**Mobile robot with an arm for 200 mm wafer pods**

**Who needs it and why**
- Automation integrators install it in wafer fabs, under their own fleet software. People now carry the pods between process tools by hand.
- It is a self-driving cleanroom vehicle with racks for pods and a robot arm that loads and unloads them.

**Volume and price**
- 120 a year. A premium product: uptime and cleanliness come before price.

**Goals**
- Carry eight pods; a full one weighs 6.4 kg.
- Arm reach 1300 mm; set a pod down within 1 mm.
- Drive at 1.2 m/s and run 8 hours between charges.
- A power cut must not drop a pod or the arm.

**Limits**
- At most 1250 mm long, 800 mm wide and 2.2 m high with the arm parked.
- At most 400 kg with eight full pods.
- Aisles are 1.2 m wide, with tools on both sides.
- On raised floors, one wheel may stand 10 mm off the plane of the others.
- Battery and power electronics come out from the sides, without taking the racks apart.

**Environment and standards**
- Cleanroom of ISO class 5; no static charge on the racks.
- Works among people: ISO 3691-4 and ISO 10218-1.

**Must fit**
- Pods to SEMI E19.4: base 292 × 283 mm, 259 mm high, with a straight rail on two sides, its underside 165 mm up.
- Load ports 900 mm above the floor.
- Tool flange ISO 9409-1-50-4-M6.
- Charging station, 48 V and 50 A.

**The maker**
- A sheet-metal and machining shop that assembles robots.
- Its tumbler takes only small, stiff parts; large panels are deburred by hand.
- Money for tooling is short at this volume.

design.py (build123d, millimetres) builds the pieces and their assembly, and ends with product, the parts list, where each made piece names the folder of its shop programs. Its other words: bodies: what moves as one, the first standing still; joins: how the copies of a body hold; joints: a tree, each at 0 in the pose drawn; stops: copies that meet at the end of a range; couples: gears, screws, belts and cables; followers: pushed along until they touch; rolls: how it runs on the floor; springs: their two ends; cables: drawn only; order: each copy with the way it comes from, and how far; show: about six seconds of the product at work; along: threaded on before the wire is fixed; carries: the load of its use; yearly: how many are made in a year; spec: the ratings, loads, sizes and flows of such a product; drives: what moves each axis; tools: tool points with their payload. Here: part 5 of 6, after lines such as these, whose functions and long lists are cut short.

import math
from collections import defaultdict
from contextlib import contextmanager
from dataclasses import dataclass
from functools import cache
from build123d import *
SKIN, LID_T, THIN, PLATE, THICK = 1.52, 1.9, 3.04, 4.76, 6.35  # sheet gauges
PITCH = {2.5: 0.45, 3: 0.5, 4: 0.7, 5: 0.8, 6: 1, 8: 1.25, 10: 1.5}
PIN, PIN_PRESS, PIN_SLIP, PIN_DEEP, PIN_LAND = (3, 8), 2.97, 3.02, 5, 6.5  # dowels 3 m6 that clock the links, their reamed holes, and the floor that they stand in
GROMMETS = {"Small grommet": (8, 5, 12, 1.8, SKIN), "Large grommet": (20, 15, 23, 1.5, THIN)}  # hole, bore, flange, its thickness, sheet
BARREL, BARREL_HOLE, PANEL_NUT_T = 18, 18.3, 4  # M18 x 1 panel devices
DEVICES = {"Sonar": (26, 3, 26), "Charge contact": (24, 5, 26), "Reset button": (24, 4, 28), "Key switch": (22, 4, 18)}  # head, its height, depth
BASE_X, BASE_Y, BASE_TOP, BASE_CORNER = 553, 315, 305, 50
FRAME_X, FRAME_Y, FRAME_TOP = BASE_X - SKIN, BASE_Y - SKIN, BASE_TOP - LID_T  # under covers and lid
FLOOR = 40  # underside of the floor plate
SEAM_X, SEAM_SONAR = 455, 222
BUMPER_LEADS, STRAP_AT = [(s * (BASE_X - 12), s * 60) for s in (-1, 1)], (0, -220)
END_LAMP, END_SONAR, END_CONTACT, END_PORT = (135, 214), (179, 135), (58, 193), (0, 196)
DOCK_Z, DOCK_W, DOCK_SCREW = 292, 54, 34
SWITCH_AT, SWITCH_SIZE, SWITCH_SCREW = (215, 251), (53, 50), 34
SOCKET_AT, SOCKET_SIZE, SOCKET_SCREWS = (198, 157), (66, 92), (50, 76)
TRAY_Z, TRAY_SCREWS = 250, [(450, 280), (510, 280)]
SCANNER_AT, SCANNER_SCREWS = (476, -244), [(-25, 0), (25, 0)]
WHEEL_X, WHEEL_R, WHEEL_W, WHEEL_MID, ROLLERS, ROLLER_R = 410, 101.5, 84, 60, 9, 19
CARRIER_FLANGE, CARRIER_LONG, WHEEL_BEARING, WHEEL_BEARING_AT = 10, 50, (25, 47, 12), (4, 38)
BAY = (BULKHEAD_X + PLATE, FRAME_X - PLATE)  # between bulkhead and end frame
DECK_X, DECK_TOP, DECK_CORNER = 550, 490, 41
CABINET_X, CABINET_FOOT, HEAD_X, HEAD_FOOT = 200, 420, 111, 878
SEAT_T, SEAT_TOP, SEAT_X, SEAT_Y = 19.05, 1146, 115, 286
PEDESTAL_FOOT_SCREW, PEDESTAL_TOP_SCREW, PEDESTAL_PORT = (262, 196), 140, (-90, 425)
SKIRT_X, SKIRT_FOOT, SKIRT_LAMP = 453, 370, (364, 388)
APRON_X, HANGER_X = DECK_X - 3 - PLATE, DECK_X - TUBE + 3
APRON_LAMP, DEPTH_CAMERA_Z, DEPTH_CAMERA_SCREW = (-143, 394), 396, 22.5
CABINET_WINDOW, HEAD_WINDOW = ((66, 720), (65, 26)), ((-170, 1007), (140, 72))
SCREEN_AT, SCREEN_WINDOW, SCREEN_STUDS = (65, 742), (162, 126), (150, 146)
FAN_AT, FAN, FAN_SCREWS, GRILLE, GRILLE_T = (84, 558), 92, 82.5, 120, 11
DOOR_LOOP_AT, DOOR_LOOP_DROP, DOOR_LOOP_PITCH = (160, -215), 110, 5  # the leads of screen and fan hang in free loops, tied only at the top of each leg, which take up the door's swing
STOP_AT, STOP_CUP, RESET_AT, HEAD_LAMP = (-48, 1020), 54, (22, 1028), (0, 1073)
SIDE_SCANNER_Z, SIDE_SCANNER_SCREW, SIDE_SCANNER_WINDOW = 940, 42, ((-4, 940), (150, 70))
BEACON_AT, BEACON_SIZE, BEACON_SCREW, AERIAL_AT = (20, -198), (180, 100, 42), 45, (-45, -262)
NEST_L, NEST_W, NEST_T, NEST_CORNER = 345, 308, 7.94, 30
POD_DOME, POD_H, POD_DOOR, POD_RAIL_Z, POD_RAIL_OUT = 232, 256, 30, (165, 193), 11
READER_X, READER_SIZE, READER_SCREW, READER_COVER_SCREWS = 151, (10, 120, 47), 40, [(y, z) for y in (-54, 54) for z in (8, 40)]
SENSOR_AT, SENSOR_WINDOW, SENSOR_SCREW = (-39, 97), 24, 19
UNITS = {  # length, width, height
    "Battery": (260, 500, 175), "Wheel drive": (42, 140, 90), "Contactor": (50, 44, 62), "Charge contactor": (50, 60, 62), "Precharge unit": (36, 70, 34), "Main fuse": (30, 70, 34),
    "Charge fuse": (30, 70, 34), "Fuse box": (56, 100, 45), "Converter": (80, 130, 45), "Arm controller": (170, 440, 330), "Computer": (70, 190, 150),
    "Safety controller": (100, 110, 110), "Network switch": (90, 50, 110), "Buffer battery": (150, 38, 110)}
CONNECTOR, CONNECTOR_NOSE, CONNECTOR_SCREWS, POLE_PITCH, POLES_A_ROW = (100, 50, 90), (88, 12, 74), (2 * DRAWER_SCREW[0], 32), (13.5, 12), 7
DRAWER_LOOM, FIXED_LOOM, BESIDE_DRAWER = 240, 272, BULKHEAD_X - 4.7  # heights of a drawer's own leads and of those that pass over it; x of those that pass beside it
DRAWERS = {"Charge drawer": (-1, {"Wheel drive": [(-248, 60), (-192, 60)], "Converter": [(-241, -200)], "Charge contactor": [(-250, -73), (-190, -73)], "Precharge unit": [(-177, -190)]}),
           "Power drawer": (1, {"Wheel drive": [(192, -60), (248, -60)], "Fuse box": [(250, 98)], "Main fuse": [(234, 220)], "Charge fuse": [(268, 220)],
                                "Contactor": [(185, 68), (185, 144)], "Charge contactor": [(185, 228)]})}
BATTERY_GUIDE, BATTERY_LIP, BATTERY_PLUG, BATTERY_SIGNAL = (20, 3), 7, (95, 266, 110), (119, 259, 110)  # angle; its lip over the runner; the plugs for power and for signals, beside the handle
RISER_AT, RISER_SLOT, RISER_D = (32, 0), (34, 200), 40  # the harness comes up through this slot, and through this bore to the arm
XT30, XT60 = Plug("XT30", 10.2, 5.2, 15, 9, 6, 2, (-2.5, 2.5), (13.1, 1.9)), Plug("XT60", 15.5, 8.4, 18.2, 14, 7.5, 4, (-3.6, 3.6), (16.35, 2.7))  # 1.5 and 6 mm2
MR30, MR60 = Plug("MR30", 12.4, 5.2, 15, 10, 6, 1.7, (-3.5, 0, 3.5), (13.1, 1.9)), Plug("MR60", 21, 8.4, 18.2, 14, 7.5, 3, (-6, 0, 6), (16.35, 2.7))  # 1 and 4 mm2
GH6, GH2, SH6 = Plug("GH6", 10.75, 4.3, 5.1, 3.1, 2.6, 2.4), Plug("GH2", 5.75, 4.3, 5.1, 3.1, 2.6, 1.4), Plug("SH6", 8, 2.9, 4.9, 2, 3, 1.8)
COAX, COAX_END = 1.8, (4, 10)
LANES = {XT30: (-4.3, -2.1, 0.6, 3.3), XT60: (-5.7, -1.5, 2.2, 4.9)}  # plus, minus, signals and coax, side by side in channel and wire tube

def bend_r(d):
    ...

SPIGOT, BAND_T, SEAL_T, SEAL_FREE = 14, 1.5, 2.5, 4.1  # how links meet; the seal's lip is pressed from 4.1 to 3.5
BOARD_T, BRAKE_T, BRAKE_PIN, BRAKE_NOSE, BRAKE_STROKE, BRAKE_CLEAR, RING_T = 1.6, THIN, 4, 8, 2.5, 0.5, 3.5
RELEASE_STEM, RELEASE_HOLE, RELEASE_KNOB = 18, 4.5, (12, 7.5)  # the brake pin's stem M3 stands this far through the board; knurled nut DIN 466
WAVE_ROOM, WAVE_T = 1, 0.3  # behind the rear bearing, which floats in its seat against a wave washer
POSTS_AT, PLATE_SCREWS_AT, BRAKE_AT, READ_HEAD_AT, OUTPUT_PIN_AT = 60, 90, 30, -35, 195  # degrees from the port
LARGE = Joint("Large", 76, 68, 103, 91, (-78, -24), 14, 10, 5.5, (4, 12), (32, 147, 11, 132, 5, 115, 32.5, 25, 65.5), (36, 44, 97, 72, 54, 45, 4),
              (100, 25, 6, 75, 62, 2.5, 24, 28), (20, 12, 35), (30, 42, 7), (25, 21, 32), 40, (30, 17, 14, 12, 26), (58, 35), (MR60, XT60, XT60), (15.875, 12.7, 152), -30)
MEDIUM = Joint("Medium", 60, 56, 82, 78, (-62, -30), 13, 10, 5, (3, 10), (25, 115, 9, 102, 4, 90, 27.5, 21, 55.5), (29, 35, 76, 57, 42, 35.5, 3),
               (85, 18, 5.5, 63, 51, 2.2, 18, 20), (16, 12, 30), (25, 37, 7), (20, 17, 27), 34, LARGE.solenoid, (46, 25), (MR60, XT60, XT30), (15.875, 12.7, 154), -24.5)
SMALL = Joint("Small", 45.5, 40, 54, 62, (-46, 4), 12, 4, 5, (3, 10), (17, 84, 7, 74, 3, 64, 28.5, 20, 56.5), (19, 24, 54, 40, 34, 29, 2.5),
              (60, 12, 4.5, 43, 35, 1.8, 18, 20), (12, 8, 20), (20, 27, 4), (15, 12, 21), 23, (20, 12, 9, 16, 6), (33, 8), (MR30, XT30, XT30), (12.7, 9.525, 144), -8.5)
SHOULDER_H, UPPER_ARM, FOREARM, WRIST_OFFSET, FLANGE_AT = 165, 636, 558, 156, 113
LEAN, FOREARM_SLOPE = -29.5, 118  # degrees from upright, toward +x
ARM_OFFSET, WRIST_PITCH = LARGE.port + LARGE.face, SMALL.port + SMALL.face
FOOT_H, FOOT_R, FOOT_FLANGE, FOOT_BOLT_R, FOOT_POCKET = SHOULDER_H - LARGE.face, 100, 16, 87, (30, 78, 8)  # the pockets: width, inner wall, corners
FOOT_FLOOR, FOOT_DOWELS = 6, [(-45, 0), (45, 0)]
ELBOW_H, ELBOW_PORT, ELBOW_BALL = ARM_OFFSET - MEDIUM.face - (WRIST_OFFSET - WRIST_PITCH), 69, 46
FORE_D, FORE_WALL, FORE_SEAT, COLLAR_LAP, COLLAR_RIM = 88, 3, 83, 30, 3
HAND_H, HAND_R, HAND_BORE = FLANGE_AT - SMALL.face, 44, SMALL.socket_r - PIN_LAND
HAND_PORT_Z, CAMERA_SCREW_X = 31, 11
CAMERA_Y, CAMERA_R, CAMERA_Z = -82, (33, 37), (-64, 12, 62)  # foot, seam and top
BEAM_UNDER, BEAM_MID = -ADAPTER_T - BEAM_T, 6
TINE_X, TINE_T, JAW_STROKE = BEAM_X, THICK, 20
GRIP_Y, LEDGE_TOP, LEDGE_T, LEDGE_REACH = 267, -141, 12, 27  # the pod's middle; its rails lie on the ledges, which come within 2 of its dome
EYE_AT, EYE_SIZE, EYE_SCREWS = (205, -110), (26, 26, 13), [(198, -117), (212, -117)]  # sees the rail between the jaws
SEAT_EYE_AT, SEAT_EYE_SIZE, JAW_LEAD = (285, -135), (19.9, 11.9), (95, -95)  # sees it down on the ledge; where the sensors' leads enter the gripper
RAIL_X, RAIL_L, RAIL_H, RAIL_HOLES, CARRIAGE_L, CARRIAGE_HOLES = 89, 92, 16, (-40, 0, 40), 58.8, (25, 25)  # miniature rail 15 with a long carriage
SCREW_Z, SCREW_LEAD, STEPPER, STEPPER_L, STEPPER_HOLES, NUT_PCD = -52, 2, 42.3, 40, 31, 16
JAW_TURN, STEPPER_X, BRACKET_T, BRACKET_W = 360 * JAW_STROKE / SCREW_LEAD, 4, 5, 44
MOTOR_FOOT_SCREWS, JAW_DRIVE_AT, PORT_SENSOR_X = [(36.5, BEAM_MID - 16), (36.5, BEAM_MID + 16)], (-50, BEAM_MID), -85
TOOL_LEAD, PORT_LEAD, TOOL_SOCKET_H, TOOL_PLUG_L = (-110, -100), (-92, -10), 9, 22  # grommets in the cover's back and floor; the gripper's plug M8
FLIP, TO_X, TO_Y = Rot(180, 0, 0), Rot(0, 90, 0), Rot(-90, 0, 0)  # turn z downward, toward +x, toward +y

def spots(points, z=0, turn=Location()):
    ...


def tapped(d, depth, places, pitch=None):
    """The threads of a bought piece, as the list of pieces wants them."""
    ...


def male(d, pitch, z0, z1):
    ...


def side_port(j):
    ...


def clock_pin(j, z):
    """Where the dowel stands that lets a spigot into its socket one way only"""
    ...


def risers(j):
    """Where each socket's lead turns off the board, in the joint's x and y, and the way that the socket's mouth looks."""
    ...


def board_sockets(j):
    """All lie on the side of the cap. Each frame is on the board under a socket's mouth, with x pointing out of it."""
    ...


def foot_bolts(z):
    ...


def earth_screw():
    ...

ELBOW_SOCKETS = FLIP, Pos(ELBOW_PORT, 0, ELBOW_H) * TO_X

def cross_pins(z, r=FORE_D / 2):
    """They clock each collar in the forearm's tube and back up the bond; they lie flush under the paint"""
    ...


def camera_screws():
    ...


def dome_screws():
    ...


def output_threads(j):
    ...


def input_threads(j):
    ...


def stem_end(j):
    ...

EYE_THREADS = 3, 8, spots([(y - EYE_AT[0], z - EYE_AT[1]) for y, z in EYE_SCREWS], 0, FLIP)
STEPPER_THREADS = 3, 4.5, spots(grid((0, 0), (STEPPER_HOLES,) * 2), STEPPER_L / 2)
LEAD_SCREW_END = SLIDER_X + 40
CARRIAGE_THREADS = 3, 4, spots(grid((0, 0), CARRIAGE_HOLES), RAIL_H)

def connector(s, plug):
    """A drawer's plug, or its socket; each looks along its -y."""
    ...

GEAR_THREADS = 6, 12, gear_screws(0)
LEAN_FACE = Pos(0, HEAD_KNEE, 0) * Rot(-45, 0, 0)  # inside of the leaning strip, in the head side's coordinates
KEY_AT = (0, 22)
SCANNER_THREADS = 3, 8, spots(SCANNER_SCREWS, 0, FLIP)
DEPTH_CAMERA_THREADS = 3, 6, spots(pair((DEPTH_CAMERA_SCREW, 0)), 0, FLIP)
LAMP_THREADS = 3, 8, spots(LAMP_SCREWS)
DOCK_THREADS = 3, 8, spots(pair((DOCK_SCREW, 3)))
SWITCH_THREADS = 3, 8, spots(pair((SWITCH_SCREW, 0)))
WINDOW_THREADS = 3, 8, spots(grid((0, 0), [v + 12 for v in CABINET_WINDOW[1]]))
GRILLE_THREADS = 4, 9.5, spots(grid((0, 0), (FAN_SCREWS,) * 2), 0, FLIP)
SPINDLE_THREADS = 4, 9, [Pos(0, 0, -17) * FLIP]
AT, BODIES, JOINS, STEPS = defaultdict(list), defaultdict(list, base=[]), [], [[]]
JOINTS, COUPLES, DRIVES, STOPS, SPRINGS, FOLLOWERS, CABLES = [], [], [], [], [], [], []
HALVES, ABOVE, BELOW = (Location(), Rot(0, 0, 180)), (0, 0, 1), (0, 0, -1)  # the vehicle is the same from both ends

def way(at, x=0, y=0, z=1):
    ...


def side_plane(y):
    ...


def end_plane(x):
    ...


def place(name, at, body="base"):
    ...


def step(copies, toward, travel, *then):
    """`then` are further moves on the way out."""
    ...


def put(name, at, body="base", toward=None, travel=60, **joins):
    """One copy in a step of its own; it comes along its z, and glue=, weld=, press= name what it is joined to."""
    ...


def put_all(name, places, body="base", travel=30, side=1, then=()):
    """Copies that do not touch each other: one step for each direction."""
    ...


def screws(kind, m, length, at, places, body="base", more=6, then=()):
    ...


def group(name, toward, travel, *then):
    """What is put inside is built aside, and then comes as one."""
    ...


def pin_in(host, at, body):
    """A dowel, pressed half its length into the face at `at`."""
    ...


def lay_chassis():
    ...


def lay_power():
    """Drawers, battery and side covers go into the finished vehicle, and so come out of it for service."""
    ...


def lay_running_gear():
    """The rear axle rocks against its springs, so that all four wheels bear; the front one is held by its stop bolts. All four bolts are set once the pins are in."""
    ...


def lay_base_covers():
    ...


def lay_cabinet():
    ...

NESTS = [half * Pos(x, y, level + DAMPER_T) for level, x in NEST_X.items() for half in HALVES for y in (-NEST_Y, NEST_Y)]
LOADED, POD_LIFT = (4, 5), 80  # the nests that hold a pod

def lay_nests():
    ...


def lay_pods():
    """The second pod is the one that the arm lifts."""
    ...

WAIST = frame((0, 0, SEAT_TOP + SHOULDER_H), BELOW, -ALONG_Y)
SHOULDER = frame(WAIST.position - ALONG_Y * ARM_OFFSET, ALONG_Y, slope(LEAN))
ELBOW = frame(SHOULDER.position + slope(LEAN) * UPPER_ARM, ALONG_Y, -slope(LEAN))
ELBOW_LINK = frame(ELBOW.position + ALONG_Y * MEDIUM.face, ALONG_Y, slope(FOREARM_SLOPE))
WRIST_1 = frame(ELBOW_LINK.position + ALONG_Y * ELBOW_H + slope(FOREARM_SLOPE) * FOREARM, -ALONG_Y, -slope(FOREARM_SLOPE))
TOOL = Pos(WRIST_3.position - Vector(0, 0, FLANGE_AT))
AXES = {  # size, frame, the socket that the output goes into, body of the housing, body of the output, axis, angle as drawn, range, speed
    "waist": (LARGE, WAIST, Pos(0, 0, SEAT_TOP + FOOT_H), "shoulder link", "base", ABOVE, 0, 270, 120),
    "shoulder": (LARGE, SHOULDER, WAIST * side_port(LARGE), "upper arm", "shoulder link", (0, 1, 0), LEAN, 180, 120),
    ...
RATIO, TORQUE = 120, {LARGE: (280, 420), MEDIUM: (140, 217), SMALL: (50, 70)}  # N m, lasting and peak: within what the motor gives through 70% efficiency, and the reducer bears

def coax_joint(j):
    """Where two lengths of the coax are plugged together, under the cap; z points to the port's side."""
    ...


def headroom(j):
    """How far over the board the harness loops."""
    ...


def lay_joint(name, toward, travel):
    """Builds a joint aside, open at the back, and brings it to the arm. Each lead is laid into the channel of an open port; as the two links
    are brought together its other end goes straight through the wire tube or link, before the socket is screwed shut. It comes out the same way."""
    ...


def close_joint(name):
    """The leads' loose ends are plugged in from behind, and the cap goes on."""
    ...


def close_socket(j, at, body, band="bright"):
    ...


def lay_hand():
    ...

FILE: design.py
def lay_arm():
    JOINS.extend([pin, "Arm seat-1", "press"] for pin in put_all("Dowel", spots(FOOT_DOWELS, SEAT_TOP - 14)))
    pin_in(put("Arm foot", Pos(0, 0, SEAT_TOP), travel=50), AXES["waist"][2] * clock_pin(LARGE, -SPIGOT), "base")
    screws("Cap", 10, 35, Pos(0, 0, SEAT_TOP), foot_bolts(FOOT_FLANGE))
    screws("Button", 5, 8, Pos(0, 0, SEAT_TOP), [earth_screw()])
    lay_joint("waist", ABOVE, 40)
    close_socket(LARGE, AXES["waist"][2], "base", "black")
    lay_joint("shoulder", (0, -1, 0), 40)
    close_socket(LARGE, AXES["shoulder"][2], "shoulder link")
    put("Upper arm", SHOULDER * side_port(LARGE), "upper arm", travel=40)
    close_socket(LARGE, SHOULDER * side_port(LARGE), "upper arm", "black")
    lay_joint("elbow", way(ELBOW, -1, 0, 0), 40)
    close_socket(MEDIUM, ELBOW * side_port(MEDIUM), "upper arm", "black")
    with group("forearm and wrist", (0, 1, 0), 16):
        ends = ELBOW_LINK * ELBOW_SOCKETS[1], WRIST_1 * side_port(SMALL)
        casting = put("Elbow casting", ELBOW_LINK, "forearm")
        for j, at in zip((MEDIUM, SMALL), ELBOW_SOCKETS):
            pin_in(casting, ELBOW_LINK * at * clock_pin(j, -SPIGOT), "forearm")
        with group("forearm link", way(ends[0]), 40):
            tube = put("Forearm tube", ends[0] * Pos(0, 0, COLLAR_RIM), "forearm")
            for at in ends:
                at *= FLIP * Pos(0, 0, -COLLAR_RIM)
                collar = put("Forearm collar", at, "forearm", glue=[tube])
                pins = put_all("Clocking pin", [at * p for p in cross_pins(-COLLAR_LAP / 2, FORE_D / 2 - 0.1 - PIN[1])], "forearm")
                JOINS.extend([pin, collar, "press"] for pin in pins)
        close_socket(SMALL, ends[0], "forearm", "black")
        lay_joint("wrist 1", way(ends[0]), 40)
        close_socket(SMALL, ends[1], "forearm", "black")
    close_socket(MEDIUM, AXES["elbow"][2], "forearm")
    lay_joint("wrist 2", (0, -1, 0), 40)
    close_socket(SMALL, AXES["wrist 1"][2], "wrist link 1")
    lay_joint("wrist 3", (1, 0, 0), 40)
    close_socket(SMALL, AXES["wrist 2"][2], "wrist link 2")
    with group("hand and gripper", BELOW, 30):
        lay_hand()
    close_socket(SMALL, AXES["wrist 3"][2], "hand", "black")
    with group("camera", (0, -1, 0), 40):
        barrel = put("Camera barrel", TOOL, "hand")
        camera = put("Wrist camera", TOOL * Pos(0, CAMERA_Y, CAMERA_Z[0] + 3), "hand", travel=120, glue=[barrel])
    screws("Cap", 4, 20, TOOL, camera_screws(), "hand")
    put("Coax plug", TOOL * Pos(0, CAMERA_Y + 8, CAMERA_Z[0] + 61), "hand", press=[camera])
    step([place("Camera dome", TOOL, "hand")], ABOVE, 10.5, (0, -90, 0))
    put_all("Tapping screw", [TOOL * p for p in dome_screws()], "hand", 15)
    for name in AXES:
        close_joint(name)


lay_chassis()
WHEELS = lay_running_gear()
lay_base_covers()
lay_cabinet()
lay_power()
lay_nests()
lay_arm()
lay_pods()


# ================================================================ harness
# A cable with a load at its end has all that load's cores in one sheath. The ties that hold the runs to the frames are left off
def via(body, at, *points):
    return [(body, (at * Pos(*p)).position) for p in points]


def cable(d, corners, finish="black rubber"):
    """Runs straight from corner to corner, and bends at a little over three diameters."""
    runs = [(b - a).normalized() for (_, a), (_, b) in zip(corners, corners[1:])]
    through = [(*corners[0], runs[0])]
    for (body, p), before, after in zip(corners[1:], runs, runs[1:]):
        lead = bend_r(d) * math.tan(math.radians(before.get_angle(after)) / 2)
        for q, heading in ((p - before * lead, before), (p + after * lead, after)):
            if (q - through[-1][1]).length > 0.5:
                through.append((body, q, heading))
    through.append((*corners[-1], runs[-1]))
    CABLES.append({"d": d, "finish": finish, "through": [[body, [round(v, 2) for v in p], [round(v, 3) for v in heading]] for body, p, heading in through]})


def from_plug(name, use, k=0):
    """The back of a plug, and the corner where its core k turns off the board."""
    j, at, _, case = AXES[name][:4]
    (plug, mouth), (_, riser, _) = board_sockets(j)[use], risers(j)[use]
    run = (mouth.inverse() * Pos(*riser)).position.X
    return via(case, at * mouth, (plug.out, plug.cores[k], plug.tall / 2), (run, plug.cores[k], plug.tall / 2))


def tube_loop(j):
    """The corner of the slack loop between the wire tube and its sockets."""
    return -0.62 * j.plate_r, 0.06 * j.plate_r


def signal_bend(j):
    return -0.88 * j.plate_r, -0.26 * j.plate_r


def port_way(name, k):
    """Lane k from the back of a joint down the channel to the port's axis. The coax, lane 3, starts at a plug in the line."""
    j, at, _, case = AXES[name][:4]
    x, y = risers(j)["port"][1][0], LANES[j.plugs[1]][k]
    if k == 3:
        joint = coax_joint(j).position
        return via(case, at, (joint.X + COAX_END[1], joint.Y, joint.Z), (x - 3, joint.Y, joint.Z), (x, y, joint.Z + 2.5), (x, y, 0))
    back = from_plug(name, "port signals") if k == 2 else from_plug(name, "port", 1 - k)
    return back[:1] + via(case, at, (x, y, (at.inverse() * Pos(back[0][1])).position.Z), (x, y, 0))


def tube_way(name, k, shift):
    """Lane k from the back of a joint, in a slack loop over the board, down the wire tube; `shift` is its place in the tube."""
    j, at, _, case, output = AXES[name][:5]
    top, high, (x, y) = j.board - BOARD_T, headroom(j), tube_loop(j)
    loop = via(case, at * coax_joint(j), (0, 0, -COAX_END[1]), (0, 0, -0.52 * j.plate_r)) if k == 3 else \
        from_plug(name, "tube signals") + via(case, at, (*signal_bend(j), top - 0.7 * high)) if k == 2 else \
        from_plug(name, "tube", k) + via(case, at, (x, y + (j.plugs[2].d + 0.5) * (0.5 - k), top - 0.6 * high))
    return loop + via(case, Pos(shift) * at, (0, 0, top - high + (2, 2, -1, -1.5)[k])) + via(output, Pos(shift) * at, (0, 0, j.face))


def wire_arm():
    """Loose cores, not one sheath: each twists by itself, over the whole length from its plug to the next one, and wrist 3's lie in a coil."""
    for k, finish in enumerate(("red rubber", "black rubber", "blue rubber", "brown rubber")):
        shift = {name: Vector(way(at, 0, 1, 0)) * LANES[j.plugs[1]][k] for name, (j, at, *_) in AXES.items()}
        start, hand = Pos(shift["waist"]), Pos(shift["wrist 3"])
        source = rise("Computer", -1, 1, 845) + via("base", HALVES[0], (40, 60, 845), (40, 60, 900)) if k == 3 else rise("Arm controller", 1, 1 if k < 2 else -1, 870 + 6 * k)
        bow = via("upper arm", SHOULDER, (UPPER_ARM / 2, 0, 14 * k - 21))
        coil = via("hand", TOOL, *[(*tuple(Vector(19 + 2.7 * k, 0).rotate(Axis.Z, 60 * n - 30))[:2], 40 - 2 * n) for n in range(5)])
        end = via("hand", TOOL, *[(0, -26, HAND_PORT_Z + 2), (0, CAMERA_Y + 8, HAND_PORT_Z + 2), (0, CAMERA_Y + 8, CAMERA_Z[0] + 61 + COAX_END[1])] if k == 3 else [(4 + 3 * k, -14, 32), (4 + 3 * k, -14, 22)])
        runs = ((XT60, source + via("base", start, (0, 0, source[-1][1].Z)) + tube_way("waist", k, shift["waist"])[::-1]),
                (XT60, port_way("waist", k) + tube_way("shoulder", k, shift["waist"])[::-1]),
                (XT60, port_way("shoulder", k) + bow + port_way("elbow", k)[::-1]),
                (XT30, tube_way("elbow", k, shift["wrist 1"]) + via("forearm", Pos(shift["wrist 1"]) * ELBOW_LINK, (0, 0, ELBOW_H)) + port_way("wrist 1", k)[::-1]),
                (XT30, tube_way("wrist 1", k, shift["wrist 2"]) + port_way("wrist 2", k)[::-1]),
                (XT30, tube_way("wrist 2", k, shift["wrist 3"]) + port_way("wrist 3", k)[::-1]),
                (XT30, tube_way("wrist 3", k, shift["wrist 3"]) + via("hand", hand * TOOL, (0, 0, 40)) + coil + end))
        for plug, corners in runs:
            cable((plug.d, plug.d, GH6.d, COAX)[k], corners, finish)
    for name, (j, at, _, case, *_) in AXES.items():
        motor, z = j.plugs[0], j.stack_foot - j.motor[2] / 2
        for k in range(3):
            side, top = (motor.d + 0.2) * (1 - k), j.board - BOARD_T - motor.tall / 2
            cable(motor.d, from_plug(name, "motor", k)[:1] + via(case, at * j.lead, (0, side, top), (0, side, z), (-bend_r(motor.d) - 0.6, side, z)), "orange rubber")
        for use, r, angle, finish in (("brake", j.brake_r + j.solenoid[0] / 2, BRAKE_AT, "red rubber"), ("encoder", j.head_r + 4, READ_HEAD_AT, "grey rubber")):
            (plug, riser, _), z = risers(j)[use], j.plate_back - 5
            cable(plug.d, from_plug(name, use) + via(case, at, (*riser, z)) + via(case, at * Rot(0, 0, angle), (r, 0, z)), finish)


def wire_hand():
    driver, down, (x, z) = JAW_DRIVE_AT[0], PORT_SENSOR_X - 7, JAW_LEAD
    for d, turn, *points in ((2.5, 0, (0, -12, 22), (0, -12, HAND_PORT_Z - 1), (0, CAMERA_Y, HAND_PORT_Z - 1), (0, CAMERA_Y, CAMERA_Z[0] + 61)),
                             *[(2.5, a, (15, 0, 22), (15, 0, HAND_PORT_Z), (HAND_R - 10, 0, HAND_PORT_Z)) for a in (-30, 180)],
                             (3, 0, (driver + 21, BEAM_MID, -100), (0, BEAM_MID, -100), (0, BEAM_MID, SCREW_Z - STEPPER / 2)),
                             (2.5, 0, (driver - 21, -8, -100), (*PORT_LEAD, -100), (*PORT_LEAD, -124), (-55, -24, -124), (8, -48, -128), (8, -48, -148), (PORT_SENSOR_X + 15, -48, -148)),
                             (4, 0, (-HAND_R - TOOL_SOCKET_H - TOOL_PLUG_L, 0, HAND_PORT_Z), (down, 0, HAND_PORT_Z), (down, -60, HAND_PORT_Z), (down, -60, TOOL_LEAD[1]),
                              *[(u, v, TOOL_LEAD[1]) for u, v in ((TOOL_LEAD[0], -44), (TOOL_LEAD[0], BEAM_MID), (driver - 21, BEAM_MID))])):
        cable(d, via("hand", TOOL * Rot(0, 0, turn), *points))
    for jaw, s in (("right jaw", 1), ("left jaw", -1)):  # a loop takes up the jaw's stroke
        near, (y, level), (seat_y, seat_z) = s * (TINE_X - 4), EYE_AT, SEAT_EYE_AT
        cable(2, via(jaw, TOOL, (near, seat_y - SEAT_EYE_SIZE[0] / 2, seat_z), (near, y, seat_z), (near, y, level - EYE_SIZE[1] / 2)))
        cable(2.5, via(jaw, TOOL, (near, y - EYE_SIZE[0] / 2, level - 4), (near, 140, level - 4), (near, 60, z), (near - s * 22, 60, z))
              + via("hand", TOOL, (near - s * 22, 105, z), (s * x, 105, z), (s * x, 20, z), (driver + s * 21, 20, -100)))


def upward(at, z):
    return [("base", at.position), ("base", Vector(at.position.X, at.position.Y, z))]


def rise(unit, i, k, z, copy=0):
    """From one of a unit's four plugs up to the height z; the battery has those for power at k = 1, and those for signals at k = -1."""
    length, width, tall = UNITS[unit]
    x, y, top = (BATTERY_PLUG if k > 0 else BATTERY_SIGNAL) if unit == "Battery" else (length / 6, k * (width / 2 - 7), tall + 6)
    return upward(AT[unit][copy] * Pos(i * x, y, top), z)


def drawer_of(unit, i, k, copy=0):
    """The side of the drawer that carries a unit, or 0."""
    return next((s for s, table in DRAWERS.values() if unit in table and s * AT[unit][copy].position.X > 0), 0)


POLES = defaultdict(int)  # taken in each drawer's plug


def fixed_end(d, end, z, finish="black rubber"):
    """Where a lead of the fixed harness starts. A unit on a drawer is wired to the drawer's plug, and the lead starts at the socket."""
    s = drawer_of(*end)
    if not s:
        return rise(*end[:3], z, *end[3:])
    row, column = divmod(POLES[s], POLES_A_ROW)
    POLES[s] += 1
    x, y, level = POLE_PITCH[0] * (column - POLES_A_ROW // 2), POLE_PITCH[1] * (row - 1.5), DRAWER_LOOM + 4 * (3 - row)
    cable(d, rise(*end[:3], level, *end[3:]) + upward(connector(s, True) * Pos(x, y, CONNECTOR[2]), level)[::-1], finish)
    return upward(connector(s, False) * Pos(-x, y, CONNECTOR[2] + THICK), z)


def link(d, a, b, z, *between, finish="black rubber"):
    """From plug to plug, by way of the height z."""
    if drawer_of(*a) and drawer_of(*a) == drawer_of(*b):
        cable(d, rise(*a[:3], z, *a[3:]) + rise(*b[:3], z, *b[3:])[::-1], finish)
    else:
        cable(d, fixed_end(d, a, z, finish) + via("base", HALVES[0], *between) + fixed_end(d, b, between[-1][2] if between else z, finish)[::-1], finish)


def riser(y, z0, z1):
    return (RISER_AT[0], y, z0), (RISER_AT[0], y, z1)


def wire_power():
    """The battery's plug toward +x is its plus. Only its own leads cross its way out, and none crosses a drawer's."""
    here, red, back, over = HALVES[0], "red rubber", THIN + 36 - FRAME_Y, FIXED_LOOM
    x, z = SWITCH_AT[0], SWITCH_AT[1] - 8
    link(12, ("Fuse box", -1, -1), ("Arm controller", 1, -1), over, *riser(-25, over, 940))
    link(9, ("Battery", -1, 1), ("Fuse box", -1, 1), over + 5)
    link(9, ("Battery", 1, 1), ("Main fuse", -1, 1), over - 5, finish=red)
    for end, dx in ((("Contactor", -1, -1, 0), 7), (("Main fuse", -1, -1), 27)):
        cable(9, fixed_end(9, end, z, red) + via("base", here, (x + dx, back, z)), red)
    link(9, ("Contactor", 1, 1, 0), ("Contactor", 1, 1, 1), 205, finish=red)
    link(9, ("Contactor", 1, -1, 1), ("Fuse box", 1, 1), 227, finish=red)
    link(6, ("Contactor", 1, -1, 0), ("Fuse box", -1, -1), 197, finish=red)
    for copy, k in enumerate((-1, 1, -1, 1)):
        link(8, ("Fuse box", 1, k), ("Wheel drive", 1, -1 if copy < 2 else 1, copy), over if copy < 2 else 230)
    link(7, ("Main fuse", 1, 1), ("Charge fuse", 1, -1), 175, finish=red)
    for pole, finish, side in ((("Charge fuse", -1, 1), red, 1), (("Fuse box", 1, -1), "black rubber", -1)):
        link(7, pole, ("Charge contactor", side, 1, 2), 215 + 5 * side, finish=finish)
        link(7, pole, ("Charge contactor", -side, -1, 0), over - 4 * side, finish=finish)
        link(7, ("Charge contactor", -side, -1, 0), ("Charge contactor", -side, -1, 1), 205 + 5 * side, finish=finish)
    for d, dx, dz, end, finish, *between in ((7, 12, -12, ("Charge contactor", -1, 1, 1), red), (7, -12, -12, ("Charge contactor", 1, 1, 1), "black rubber"),
                                             (4, -4, 16, ("Charge contactor", 1, -1, 1), "black rubber"), (4, 4, 16, ("Safety controller", -1, -1), "yellow rubber", *riser(-90, over, 655))):
        u, v, mouth = SOCKET_AT[0] + dx, SOCKET_AT[1] + dz, 34 - FRAME_Y
        lead = via("base", here, (u, mouth, v), (u, mouth + bend_r(d) + 1, v), (u, mouth + bend_r(d) + 1, over), *between)
        cable(d, lead + fixed_end(d, end, lead[-1][1].Z, finish)[::-1], finish)
    link(6, ("Fuse box", -1, 1), ("Converter", 1, 1), over)
    link(6, ("Converter", 1, -1), ("Buffer battery", 1, 1), over, *riser(-60, over, 650), (RISER_AT[0], -233, 650))
    link(6, ("Buffer battery", 1, -1), ("Safety controller", -1, -1), 665, (RISER_AT[0], -257, 665))
    link(6, ("Buffer battery", -1, 1), ("Arm controller", -1, -1), 858)
    for i, d, finish, lift, y, unit in ((-1, 5, "green rubber", 0, 94, "Computer"), (1, 6, "yellow rubber", 7, 80, "Safety controller")):
        link(d, ("Wheel drive", i, 1, 3), (unit, -1, 1 if i > 0 else -1), over - lift, *riser(y, over - lift, 690), finish=finish)
        for a, b, level in (((1, 2), (-1, 3), 230), ((1, 0), (-1, 1), 230), ((1, 1), (-1, 2), over)):
            link(d, ("Wheel drive", i, *a), ("Wheel drive", i, *b), level - lift, finish=finish)
    for k in (-1, 1):
        link(4, ("Contactor", -1, k, 1), ("Precharge unit", 1, k), over - 8, finish=red)
    for unit, copy, y in (("Contactor", 0, -5), ("Contactor", 1, 8), ("Charge contactor", 2, 20), ("Precharge unit", 0, -45), ("Charge contactor", 0, -72)):
        link(4, (unit, -1, 1, copy), ("Safety controller", -1, 1), over + 6, *riser(y, over + 6, 645 + 5 * copy))
    link(5, ("Battery", -1, -1), ("Computer", -1, -1), over - 10, *riser(60, over - 10, 700), finish="green rubber")
    link(4, ("Battery", 1, -1), ("Safety controller", -1, 1), over - 10, *riser(42, over - 10, 662), finish="yellow rubber")
    link(4, ("Safety controller", 1, 1), ("Computer", 1, -1), 680)
    link(4, ("Safety controller", 1, -1), ("Network switch", 1, 1), 640)
    link(5, ("Computer", 1, -1), ("Network switch", 1, -1), 720, finish="green rubber")
    link(5, ("Network switch", -1, -1), ("Arm controller", -1, -1), 850, finish="green rubber")
    link(4, ("Safety controller", -1, -1), ("Arm controller", -1, -1), 700, (20, -110, 700), (20, -110, 845))


def past_drawer(y, z0, z1):
    """From a window of the bulkhead, up beside the drawer, over it and through the lid."""
    return (BESIDE_DRAWER, y, z0), (BESIDE_DRAWER, y, FIXED_LOOM + 12), (205, y, FIXED_LOOM + 12), (205, y, z1)


def wire_base_end(k):
    """Motors, contacts, scanner and the chain of small sensors at the front (0) or the rear (1)."""
    half, f, axle = HALVES[k], 1 - 2 * k, ("base", "rocker")[k]
    inner, lamp_back, deep = BAY[1] - 52, FRAME_X - 12, BASE_X - DEVICES["Sonar"][2]
    for s in (-1, 1):
        drive = fixed_end(7, ("Wheel drive", -1, f, (2 if f > 0 else 0) + (s * f > 0)), FIXED_LOOM, "orange rubber")
        cable(7, drive + via("base", half, (BESIDE_DRAWER, s * 70, FIXED_LOOM), (BESIDE_DRAWER, s * 70, 150), (335, s * 70, WHEEL_R)) + via(axle, half, (WHEEL_X - 54, s * 70, WHEEL_R)), "orange rubber")
        y, z, finish = s * END_CONTACT[0], END_CONTACT[1], "red rubber" if s > 0 else "black rubber"
        pole = fixed_end(7, ("Charge contactor", s * f, -f, 2 - 2 * k), FIXED_LOOM, finish)
        cable(7, via("base", half, (deep, y, z), (BESIDE_DRAWER, y, z), (BESIDE_DRAWER, y, FIXED_LOOM)) + pole[::-1], finish)
        stations = ((BASE_X - 44.5, 12, DOCK_Z), (lamp_back, END_LAMP[0] - 25, END_LAMP[1])), ((lamp_back, END_LAMP[0], END_LAMP[1] - 8), (deep, END_SONAR[0] - 4, END_SONAR[1]))
        for (x0, y0, z0), (x1, y1, z1) in stations:
            cable(3, via("base", half, (x0, s * y0, z0), (inner, s * y0, z0), (inner, s * y1, z1), (x1, s * y1, z1)))
        y = s * (END_SONAR[0] + 4)
        cable(3, via("base", half, (deep, y, END_SONAR[1]), (inner, y, END_SONAR[1]), (inner, y, SEAM_SONAR), (SEAM_X, y, SEAM_SONAR), (SEAM_X, s * (FRAME_Y - DEVICES["Sonar"][2]), SEAM_SONAR)))
    scanner = via("base", half * Pos(*SCANNER_AT, TRAY_Z) * Rot(0, 0, 45), (0, 40, 20), (0, 98, 20))
    trunks = (5, scanner + via("base", half, (345, -175, 265), (345, -110, 265), (345, -110, 210), *past_drawer(-110, 210, 405)), -82, "Safety controller"), \
             (4, via("base", half, (BASE_X - 44.5, 0, DOCK_Z), (330, 0, DOCK_Z), (330, 90, 210), *past_drawer(90, 210, 420)), 70, "Safety controller"), \
             (3, via("base", half, (*BUMPER_LEADS[1], FLOOR + 7), (*BUMPER_LEADS[1], 60), (330, 105, 60), (330, 105, 130), *past_drawer(105, 130, 435)), 48, "Safety controller")
    for d, corners, y, unit in trunks:
        cable(d, corners + via("base", HALVES[0], *riser(f * y, corners[-1][1].Z, 670)) + rise(unit, 1, 1 if f * y < 0 else -1, 670)[::-1])


def to_cabinet(d, corners, unit, i, k, z=700):
    """Carries a lead on, down to the height z and into a plug."""
    last = corners[-1][1]
    cable(d, corners + [("base", Vector(last.X, last.Y, z))] + rise(unit, i, k, z)[::-1])

def wire_cabinet():
    here = HALVES[0]
    for k, half in enumerate(HALVES):
        f, side = 1 - 2 * k, half * side_plane(BASE_Y)
        for n, (at, deep) in enumerate(((STOP_AT, 70), (RESET_AT, DEVICES["Reset button"][2]), (HEAD_LAMP, 12 + SKIN), ((0, SIDE_SCANNER_Z), 52 + SKIN))):
            lead = via("base", side, (*at, -deep), (*at, -110))
            lead += via("base", here, (40 + 8 * n, -f * 125, at[1]))
            to_cabinet(4 if n in (0, 3) else 3, lead, "Safety controller", -1, -f, 720 + 10 * n)
        key = half * side_plane(FRAME_Y) * LEAN_FACE * Pos(*KEY_AT, SKIN)
        to_cabinet(3, via("base", key, (0, 0, -DEVICES["Key switch"][2]), (0, 0, -32)) + via("base", here, (72, -f * 125, 1088)), "Safety controller", -1, -f, 760)
        camera = via("base", half * end_plane(CABINET_X - SKIN), (*CABINET_WINDOW[0], -20), (*CABINET_WINDOW[0], -33))
        if k:
            camera += via("base", half, (CABINET_X - SKIN - 33, CABINET_WINDOW[0][0], 845)) + via("base", here, (55, -CABINET_WINDOW[0][0], 845))
        to_cabinet(3, camera, "Computer", -1, -1, 690)
        lamp_y, lamp_z = APRON_LAMP
        cable(3, via("base", half, (SKIRT_LAMP[0], 12 - FRAME_Y, SKIRT_LAMP[1]), (SKIRT_LAMP[0], -190, SKIRT_LAMP[1]), (440, -190, lamp_z), (440, lamp_y - 20, lamp_z), (APRON_X - 12, lamp_y - 20, lamp_z)))
        for d, x, y, z, port, unit in ((3, APRON_X - 12, lamp_y + 20, lamp_z, -95, "Safety controller"), (4, HANGER_X + THIN, 0, DEPTH_CAMERA_Z, -86, "Computer")):
            lead = via("base", half, (x, y, z), (470, y, z), (440, port, PEDESTAL_PORT[1]), (240, port, PEDESTAL_PORT[1]))
            cable(d, lead + via("base", here, *riser(f * (port + 60), PEDESTAL_PORT[1], 740)) + rise(unit, -1, -1, 740)[::-1])
    for at, unit, z in ((BEACON_AT, "Safety controller", SEAT_TOP), (AERIAL_AT, "Computer", SEAT_TOP - 10)):
        to_cabinet(3, via("base", here, (*at, z), (*at, 1095), (30, -150, 1095)), unit, -1, -1, 780)
    for (x, z), deep, lane in ((SCREEN_AT, 26, 0), (FAN_AT, 25, DOOR_LOOP_PITCH)):
        u, v, top, back = DOOR_LOOP_AT[0] - lane, DOOR_LOOP_AT[1], SCREEN_AT[1] - lane, -deep - 14
        climb = [(x, top, back)] if top > z else []
        lead = via("door", side_plane(FRAME_Y), (x, z, -deep), (x, z, back), *climb, (u, top, back))
        lead += via("base", here, (u, -FRAME_Y - back, top - DOOR_LOOP_DROP), (u, v, top - DOOR_LOOP_DROP), (u, v, 800))
        cable(3, lead + rise("Computer", 1, -1, 800)[::-1])
    for k, nest in enumerate(NESTS):
        (x, y), f = SENSOR_AT, way(nest, 1, 0, 0)[0]
        cable(2.5, via("base", nest, (READER_X, 0, NEST_T), (READER_X, 0, -2), (100, 0, -2), (30, y, -9), (x + 10, y, -9)))
        lead = via("base", nest, (x - 10, y, -9), (x - 70, y, -9))
        start = lead[-1][1]
        if start.Z < DECK_TOP:
            near = math.copysign(70, start.Y)
            lead += via("base", here, (f * 235, near, start.Z - 8), (f * 235, near, 445), *riser(near / 2 + f * 3, 445, 630))
            cable(3, lead + rise("Safety controller", 1, 1 if near < 0 else -1, 630)[::-1])
        else:
            lead += via("base", here, (f * 150, start.Y, start.Z), (f * 150, start.Y, 856), (62, start.Y / 4, 856))
            to_cabinet(3, lead, "Safety controller", 1, 1 if start.Y < 0 else -1, 660)


wire_arm()
wire_hand()
wire_power()
wire_base_end(0)
wire_base_end(1)
wire_cabinet()


# ================================================================ the work cycle
def at_pod(lift):
    """The six angles that bring the fork, level and from outboard, `lift` above its place under the rails of the pod."""
    flange = (AT["Pod door"][1] * Pos(GRIP_Y, 0, POD_RAIL_Z[0] - LEDGE_TOP - 0.3 + lift)).position
    reach = math.sqrt(flange.X ** 2 + flange.Y ** 2 - TOOL.position.Y ** 2)
    waist = math.degrees(math.atan2(flange.Y, flange.X) - math.atan2(TOOL.position.Y, reach))
    out, up = reach - WRIST_PITCH, flange.Z + FLANGE_AT - WAIST.position.Z
    far, line = math.hypot(out, up), math.degrees(math.atan2(out, up))
    lean, fall = (line + s * math.degrees(math.acos((far ** 2 + a ** 2 - b ** 2) / (2 * far * a))) for s, a, b in ((-1, UPPER_ARM, FOREARM), (1, FOREARM, UPPER_ARM)))
    angles = waist, lean - LEAN, fall - lean - FOREARM_SLOPE + LEAN, FOREARM_SLOPE - fall, 0, 90 - waist
    return {name: round(angle, 2) for name, angle in zip(AXES, angles)}


SHOW = [{"move": move, "seconds": seconds} for move, seconds in (
    ({"roll": 500, "waist": -25, "wrist 2": -25, "jaw screw": JAW_TURN}, 1.4),  # docks, and the wrist camera finds the station's mark
    (at_pod(260), 1.3), (at_pod(POD_LIFT), 0.4), (at_pod(0), 0.4), ({"jaw screw": 0}, 1),  # the jaws close round the rails
    *[({**at_pod(lift), "pod": lift}, 0.35) for lift in (POD_LIFT / 2, POD_LIFT, POD_LIFT / 2, 0)], ({"jaw screw": JAW_TURN}, 1), (at_pod(POD_LIFT), 0.4), (at_pod(260), 0.4))]


# ================================================================ pieces
DARK, WHITE, ARM_GREY, LIGHT, CAP_GREY = "#4b4f52 paint", "#e2e2e4 paint", "#6c686d paint", "#c9c9c9 paint", "#5d5a5f plastic"
ALU, BLACK, STAINLESS = "aluminium", "black plastic", "stainless steel"


def made(material, finish, *names):
    return {name: {"folder": name.lower().replace(" ", "_").replace("-", "_"), "material": material, "finish": finish} for name in names}


def bought(name, grams, finish, material="steel", threads=None, **more):
    return {"bought": name, "grams": grams, "finish": finish, "material": material, **({"threads": threads} if threads else {}), **more}


def joint_pieces(j, reducer_grams, reducer_torque, motor_grams, motor_torque, amps, rpm, slip):
    size = j.name + " "
    reducer = (f"strain wave reducer, high-torque hollow unit {j.gear[0]}, {RATIO} to 1, {reducer_torque[0]} N m at 2000 rpm, {reducer_torque[1]} N m mean, {reducer_torque[2]} N m peak, "
               f"bore {j.hollow[0]}, with crossed roller bearing and oil seals")
    motor = f"frameless torque motor {j.motor[0]} x {j.motor[1]}, bore {j.motor[4]}, {motor_torque} N m, wound for 48 V {amps} A {rpm} rpm"
    band = {**made("PA12", None, size + "band")[size + "band"], "flexible": True}
    return {
        **made("aluminium A356", ARM_GREY, size + "housing"),
        **made("aluminium 7075-T6", ALU, size + "output flange"),
        **made("stainless steel 303", STAINLESS, size + "rotor hub"), **made("alloy steel 42CrMo4", "blackened steel", j.star),
        **made("aluminium 6061-T6", ALU, size + "motor plate", size + "wire tube"),
        **made("FR4", "green plastic", size + "drive board"),
        **made("ABS", CAP_GREY, size + "cap"), **made("ABS", "#d4d4d8 paint", size + "trim ring"),
        size + "bright band": {**band, "finish": "#d4d4d8 paint"}, size + "black band": {**band, "finish": "#2c2b2e plastic"},
        size + "reducer case": bought(reducer, reducer_grams[0], "blackened steel"),
        size + "reducer output": bought(reducer, reducer_grams[1], "steel", threads=tapped(*output_threads(j))),
        size + "reducer input": bought(reducer, reducer_grams[2], "steel", threads=tapped(*input_threads(j))),
        size + "stator": bought(motor + ": stator", motor_grams[0], "steel", "laminated silicon steel"),
        size + "windings": bought(motor + ": stator", motor_grams[1], "copper", "copper"),
        size + "rotor": bought(motor + ": rotor", motor_grams[2], "nickel"),
        size + "gap seal": bought(f"axial lip seal NBR {2 * j.r:g} x {SEAL_FREE}", 3, "black rubber", "rubber NBR"),
        f"Tolerance ring {j.star_seat}": bought(f"torque-limiting tolerance ring {j.star_seat} x 3, slips at {slip[0]} to {slip[1]} N m", 1, "steel"),  # holds the arm, and spares the reducer when the pin drops
        f"Wave washer {j.bearing[1]}": bought(f"wave washer for a bearing bore of {j.bearing[1]}, {WAVE_T} thick, free height 1.6, 25 N at {WAVE_ROOM}", 0.4, "blackened steel", "spring steel", flexible=True),
        f"Motor encoder ring {j.bearing[0]}": bought(f"magnetic encoder ring, incremental, {j.bearing[0] - 1.6} x {j.ring_d}", 6, "blackened steel"),
        f"Output encoder ring {j.tube[0]}": bought(f"magnetic encoder ring, absolute 20 bit, {j.tube[0] - 1} x {j.ring_d}", 9, "blackened steel")}


def brake_pieces(j, name, grams, spring):
    d, long, _, ohms, pull = j.solenoid
    unit = f"low-profile brake solenoid {d} x {long}, {ohms} ohm, stroke {BRAKE_STROKE}, return spring {spring} N; pulls {pull} N on 24 V for 0.1 s, holds on 1 W"
    stem = male(3, PITCH[3], stem_end(j) - RELEASE_KNOB[1] - 1, stem_end(j)) if j.releases else None
    return {name + " solenoid": bought(unit, grams[0], "zinc steel", threads=male(BRAKE_NOSE, PITCH[BRAKE_NOSE], 0, -6)), name + " pin": bought(unit, grams[1], "steel", threads=stem)}


def plug_pieces(plug, rating, grams, finish):
    return {plug.name + " socket": bought(f"board socket {plug.name}, side entry, {rating}", grams, finish, "PA6"), plug.name + " plug": bought(f"keyed plug {plug.name}, {rating}", grams, finish, "PA6")}


def bearing_pieces(number, size, grams):
    return {f"Bearing {size[0]}x{size[1]} {ring} ring": bought(f"ball bearing {number}-2RS {size[0]} x {size[1]} x {size[2]}", round(grams * share), "steel") for ring, share in (("outer", 0.6), ("inner", 0.4))}


def panel_thread(deep):
    return male(BARREL, 1, 0, -deep)


WHEEL, GEARMOTOR = "mecanum wheel 203, 150 kg, conductive polyurethane rollers, {} hand", "servo gearmotor 48 V 400 W 11 A, planetary gearbox 20 to 1, with encoder and spring brake"
SCANNER, SIDE_SCANNER = "safety laser scanner 275 degrees, PL d, 24 V 4 W", "laser scanner 270 degrees, 24 V 4 W"
POD, BEACON, STOP = "SMIF pod for 200 mm wafers", "signal lamp, four colours, 24 V 5 W", "emergency stop button 40 in a recessed cup, two normally closed contacts, 24 V"
JAW_MOTOR = "stepper motor NEMA 17, 24 V 1.5 A 0.4 N m, with encoder and through lead screw Tr8 x 2, right and left hand"
HINGE, LATCH = "butt hinge 40, stainless", "quarter-turn latch with escutcheon"
PIECES = {
    **made("mild steel S235", DARK, "Floor plate", "Bulkhead", "Side frame", "End frame", "Stringer", "Battery runner", "Battery guide", "Battery stop", "Drawer runner", "Axle beam", "Axle rib", "Pivot tube", "Pedestal side", "Pedestal end", "Scanner tray"),
    **made("mild steel S235", "zinc steel", "Seam strip", "Joint bar", "Strike plate"),
    **made("steel C45", "blackened steel", "Wheel axle", "Spring plunger"),
    **made("mild steel S235", "blackened steel", "Pivot pin", "Pin flange"),
    **made("steel DC01", DARK, "Service cover", "Side cover", "End cover", "Base lid", "Deck skirt"),
    **made("steel DC01", WHITE, "Door side panel", "Vent side panel", "Door", "Cabinet end", "Head side", "Head end"),
    **made("stainless steel 304", STAINLESS, "Deck rail", "Deck end", "Deck corner", "Deck cross tube", "Deck spine", "Cabinet post", "Shelf rail", "Shelf end", "Shelf cross tube", "Shelf spine",
           "Head post", "Head rail", "Rail cap", "Apron", "Apron leg", "Camera hanger", "Reader cover", "Frame bush", "Cabinet roof"),
    **made("aluminium 6061-T6", ALU, "Wheel carrier", *DRAWERS, "Heat block", "Equipment plate", "Arm seat", "Nest plate", "Forearm collar", "Tool adapter", "Jaw slider", "Tie rod"),
    **made("aluminium 6063-T6", ALU, "Pod guide", "Jaw ledge", "Motor bracket"),
    **made("aluminium 6061-T6", LIGHT, "Arm foot", "End module", "Gripper beam", "Gripper end wall", "Right tine", "Left tine"),
    **made("aluminium 5052-H32", LIGHT, "Gripper cover", "Gripper front"),
    # All A356 castings are aged to T6 at the foundry, before they are machined; no step says so
    **made("aluminium 6061-T6", ARM_GREY, "Forearm tube"), **made("aluminium A356", ARM_GREY, "Upper arm", "Elbow casting"),
    **made("acetal (POM)", BLACK, "Jaw pad", "Jaw stop"), **made("acrylic", BLACK, "Slot guard"), **made("PA12", LIGHT, "Camera barrel", "Camera dome"),
    **made("acetal (POM)", "#d0d0d4 plastic", "Reader guide"),  # its static-dissipative grade
    **made("acrylic", "clear", "Head pane"),
    **joint_pieces(LARGE, (3060, 900, 400), (178, 281, 459), (570, 185, 270), 3.5, 22, 2400, (4, 6)), **joint_pieces(MEDIUM, (1428, 420, 200), (87, 140, 217), (300, 127, 160), 1.8, 16.5, 3600, (2, 3)),
    **joint_pieces(SMALL, (680, 200, 120), (31, 51, 70), (108, 52, 52), 0.6, 6.6, 3600, (0.6, 0.9)),
    **bearing_pieces(6005, WHEEL_BEARING, 80), **bearing_pieces(6806, LARGE.bearing, 26), **bearing_pieces(6805, MEDIUM.bearing, 22),
    **bearing_pieces(6705, LARGE.tube_bearing, 7), **bearing_pieces(6704, SMALL.bearing, 6), **bearing_pieces(6702, SMALL.tube_bearing, 4),
    **plug_pieces(XT60, "2 poles, 60 A", 4, "yellow plastic"), **plug_pieces(XT30, "2 poles, 15 A, 30 A peak", 1.2, "yellow plastic"),
    **plug_pieces(MR60, "3 poles, 30 A, 60 A peak", 5, "yellow plastic"), **plug_pieces(MR30, "3 poles, 15 A", 1.6, "yellow plastic"),
    **plug_pieces(GH6, "6 poles, 1 A", 0.2, "white plastic"), **plug_pieces(GH2, "2 poles, 1 A", 0.1, "white plastic"), **plug_pieces(SH6, "6 poles, 1 A", 0.1, "white plastic"),
    "Heat pad": bought("thermal gap pad 6 W/mK, 1.2 thick, self-adhesive, cut to size", 1.5, "grey rubber", "silicone rubber"),
    **{f"Standoff {n}": bought(f"hexagon standoff M3 x {n}, male and female", round(n / 5), "brass", "brass", male(3, 0.5, 0, -6) + tapped(3, 7, [Pos(0, 0, n)])) for j in TORQUE for n in (j.standoff, j.posts[1])},
    "Encoder read head": bought("encoder read head for two magnetic rings, 5 V", 4, BLACK, "PBT"),
    **brake_pieces(LARGE, "Brake", (68, 16), 1.5), **brake_pieces(SMALL, "Small brake", (21, 4), 1),
    "Release knob": bought("knurled nut DIN 466 M3", 3, "zinc steel", threads=tapped(3, RELEASE_KNOB[1], [Location()])),
    **{f"Coax {end}": bought(f"coax cable {end} MMCX, straight, 50 ohm", 0.8, "brass", "brass") for end in ("plug", "jack")},
    "Wrist camera": bought("colour camera 5 megapixel with lens, ring light and a GMSL2 coax output, 24 V 3 W", 110, BLACK, "aluminium"),
    "Free-drive button": bought("push button M10, 24 V", 6, BLACK, "brass", male(10, 1.5, 0, -10)),
    "Tool socket": bought("tool socket M8, 8 poles, 24 V 2 A, thread M10", 6, "nickel", "brass", male(10, 1.5, 0, -10) + tapped(8, 7, [Pos(0, 0, TOOL_SOCKET_H)], 1)),
    "Tool plug": bought("cable plug M8, 8 poles, 24 V 2 A, keyed", 7, BLACK, "brass", male(8, 1, 0, -5.5)),
    "Jaw motor": bought(JAW_MOTOR, 280, "blackened steel", threads=tapped(*STEPPER_THREADS)),
    "Jaw screw": bought(JAW_MOTOR, 75, STAINLESS, threads=male(8, SCREW_LEAD, 30, LEAD_SCREW_END) + male(8, SCREW_LEAD, -30, -LEAD_SCREW_END)),
    **{f"{hand}-hand lead nut": bought(f"flanged lead nut Tr8 x 2, {hand.lower()} hand", 11, "brass", "brass", tapped(8, 13.5, [Pos(0, 0, 3.5)], SCREW_LEAD)) for hand in ("Right", "Left")},
    "Guide rail": bought(f"miniature guide rail 15 x {RAIL_L}", 98, STAINLESS), "Guide carriage": bought("miniature guide carriage 15, long, 6.37 kN", 92, STAINLESS, threads=tapped(*CARRIAGE_THREADS)),
    **{name: bought(f"rubber grommet {hole} x {bore}, panel {sheet:.1f}", hole ** 2 / 130, "black rubber", "rubber NBR") for name, (hole, bore, _, _, sheet) in GROMMETS.items()},
    "Edge trim": bought("rubber edge trim for sheet 3, cut to length", 8, "black rubber", "rubber NBR"), "Drain strap": bought("earthing strap, tinned copper braid 16 x 1, with eyelet", 9, "nickel", "copper"),
    "Tool module": bought("potted input and output module 24 V 2 A", 12, BLACK, "epoxy"),
    "Jaw motor driver": bought("closed-loop stepper driver 24 V 2 A with CAN and six sensor inputs", 35, BLACK, "ABS"), "Port sensor": bought("laser distance sensor 24 V 1 W", 80, ALU, "aluminium"),
    "Rail sensor": bought("reflective light sensor 24 V, with an input for a second sensor", 12, LIGHT, "PBT", tapped(*EYE_THREADS)), "Seat sensor": bought("reflective light sensor 24 V", 5, BLACK, "PBT"),
    "Axle spring": bought("compression spring DIN 2098, wire 3.2, outside 23.2, free length 49.5, 5.5 active coils, ends ground, 24.3 N/mm", 29, "zinc steel", "spring steel"),
    "Pivot shims": bought("shim washers DIN 988 20 x 28, a pack of about 3", 7, "steel"), "Washer M5": {"bought": "ISO7089 M5"},
    "Nest strap": bought("earthing strap, tinned copper braid 10 x 0.5, with two toothed eyelets", 2, "nickel", "copper", flexible=True),
    "Lid plug": bought("blind rubber grommet 20, panel 2", 3, "black rubber", "rubber NBR"),
    **{f"Drawer {half}": bought(f"modular drawer connector, {half}, finger-safe, floating 2 mm, 120 N to mate; up to 4 poles 100 A, 8 of 50 A, 16 of 20 A and 60 for signals, 60 V", 480, "#8b8d90 plastic", "PA6")
       for half in ("plug", "socket")},
    "Buffer battery": bought("buffer module 24 V 15 A with a lithium iron phosphate battery of 2.5 Ah, protection circuit and thermistor", 900, "#24476b paint"),
    "Plunger washer": bought("large washer ISO 7093 M6, 6.4 x 18 x 1.6", 2.8, "zinc steel"),
    "Wheel gearmotor": bought(GEARMOTOR, 4700, "blackened steel", threads=tapped(*GEAR_THREADS)), "Gearmotor shaft": bought(GEARMOTOR, 130, "steel"),
    **{f"{hand}-hand wheel hub": bought(WHEEL.format(hand.lower()), 2000, "zinc steel") for hand in ("Left", "Right")},
    **{f"{hand}-hand rollers": bought(WHEEL.format(hand.lower()), 1100, "#d8b23a plastic", "polyurethane") for hand in ("Left", "Right")},
    "Pivot bush": bought("flanged plain bush 20 x 23 x 21.5, flange 30, bronze", 18, "bronze", "bronze"), "Circlip": bought("shaft circlip DIN 471 25 x 1.2, groove 23.9 x 1.3", 1.8, "blackened steel", "spring steel"),
    "Battery": bought("lithium iron phosphate battery 48 V 60 Ah 100 A with protection circuit, thermistors, charge gauge, CAN port and alarm contact, drawer pack with handle", 28000, "#24476b paint"),
    "Wheel drive": bought("servo drive 48 V 15 A, 35 A peak, with 24 V logic supply, safe torque off, safe speed and brake output", 450, BLACK, "aluminium"),
    "Contactor": bought("contactor 48 V 100 A with mirror contact, coil 24 V", 400, BLACK, "PBT"), "Main fuse": bought("fuse 100 A 80 V in its holder", 110, "red plastic", "PBT"),
    "Charge contactor": bought("contactor, two poles, 48 V 63 A, coil 24 V", 420, BLACK, "PBT"), "Precharge unit": bought("precharge relay with resistor 22 ohm 50 W, 48 V, coil 24 V", 130, ALU, "aluminium"),
    "Charge fuse": bought("fuse 63 A 80 V in its holder", 110, "red plastic", "PBT"), "Fuse box": bought("fuse box 58 V with minus bar: four fuses 20 A, one 50 A, and one 10 A on a feed of its own", 250, BLACK, "PBT"),
    "Converter": bought("DC converter 48 V to 24 V 15 A, fused outputs", 700, ALU, "aluminium"),
    "Arm controller": bought("arm controller with 24 V logic supply, safe stop, brake resistor, and outputs 48 V 40 A and 24 V 2 A (4 A for 1 s), both fused", 13800, "#8b8d90 paint"),
    "Computer": bought("navigation computer 24 V 60 W with inertial sensor, radio and a GMSL2 camera input", 2200, ALU, "aluminium"),
    "Safety controller": bought("safety controller PL e, 24 V 10 W, with input and output modules", 700, "yellow plastic", "PC"), "Network switch": bought("network switch, 8 ports, 24 V 5 W", 400, "#3a3d42 paint"),
    "Main switch": bought("main switch 48 V 100 A", 180, BLACK, "PBT", tapped(*SWITCH_THREADS)), "Charge socket": bought("charging socket, two shrouded poles, 48 V 50 A, two pilot pins, and two normally closed contacts that the plug opens", 120, "#33363a plastic", "PA6"),
    "Scanner body": bought(SCANNER, 450, "#e0b21c paint", "aluminium", tapped(*SCANNER_THREADS)), "Scanner head": bought(SCANNER, 220, BLACK, "PC"),
    "Side scanner": bought(SIDE_SCANNER, 200, BLACK, "PC"), "Side scanner cap": bought(SIDE_SCANNER, 50, LIGHT, "aluminium"),
    "Depth camera": bought("depth camera 5 V 3 W", 72, ALU, "aluminium", tapped(*DEPTH_CAMERA_THREADS)), "Nest camera": bought("camera 24 V 2 W behind a dark window", 90, "#34302e plastic", "PC", tapped(*WINDOW_THREADS)),
    "Amber lamp": bought("LED marker lamp, amber, 24 V 1 W", 40, "#c9803a plastic", "PC", tapped(*LAMP_THREADS)),
    "Sonar": bought("ultrasonic sensor M18, 24 V", 30, "nickel", "brass", panel_thread(DEVICES["Sonar"][2])),
    "Charge contact": bought("insulated charging contact M18, 48 V 50 A", 45, "nickel", "brass", panel_thread(DEVICES["Charge contact"][2])),
    "Reset button": bought("push button M18, 24 V", 20, "#3b3030 plastic", "PC", panel_thread(DEVICES["Reset button"][2])),
    "Key switch": bought("key switch M18, 24 V", 35, "nickel", "zinc", panel_thread(DEVICES["Key switch"][2])),
    "Panel nut": bought("panel nut M18 x 1", 7, "nickel", "brass", tapped(BARREL, PANEL_NUT_T, [Location()], 1)),
    "Stop button cup": bought(STOP, 60, "#d8a428 plastic", "PC", male(STOP_CUP, 1.5, 0, -29)), "Stop button": bought(STOP, 15, "#a8241e plastic", "PC"),
    "Stop button nut": bought(f"ring nut M{STOP_CUP} x 1.5", 5, BLACK, "PA6", tapped(STOP_CUP, PANEL_NUT_T, [Location()], 1.5)),
    "Dock sensor": bought("infrared docking sensor 24 V 1 W", 60, BLACK, "PC", tapped(*DOCK_THREADS)),
    "Bumper": bought("safety edge on its rail, made to length, 24 V", 2800, "#1e1e20 plastic", "rubber EPDM on aluminium"),
    "Screen": bought("touch screen 8 inch, 24 V 8 W", 650, "#8f8ca6 plastic", "PC"), "Fan": bought("fan 92 x 25, 24 V 3 W", 95, BLACK, "PBT"),
    "Grille": bought("fan grille 120 with filter mat", 50, "#b9b8bd plastic", "ABS", tapped(*GRILLE_THREADS)),
    "Latch": bought(LATCH, 70, "chrome", "zinc", panel_thread(14)), "Latch spindle": bought(LATCH, 14, "chrome", "zinc", tapped(*SPINDLE_THREADS)), "Latch cam": bought("cranked cam for a quarter-turn latch", 18, "zinc steel"),
    "Hinge frame leaf": bought(HINGE, 11, STAINLESS), "Hinge door leaf": bought(HINGE, 4, STAINLESS),
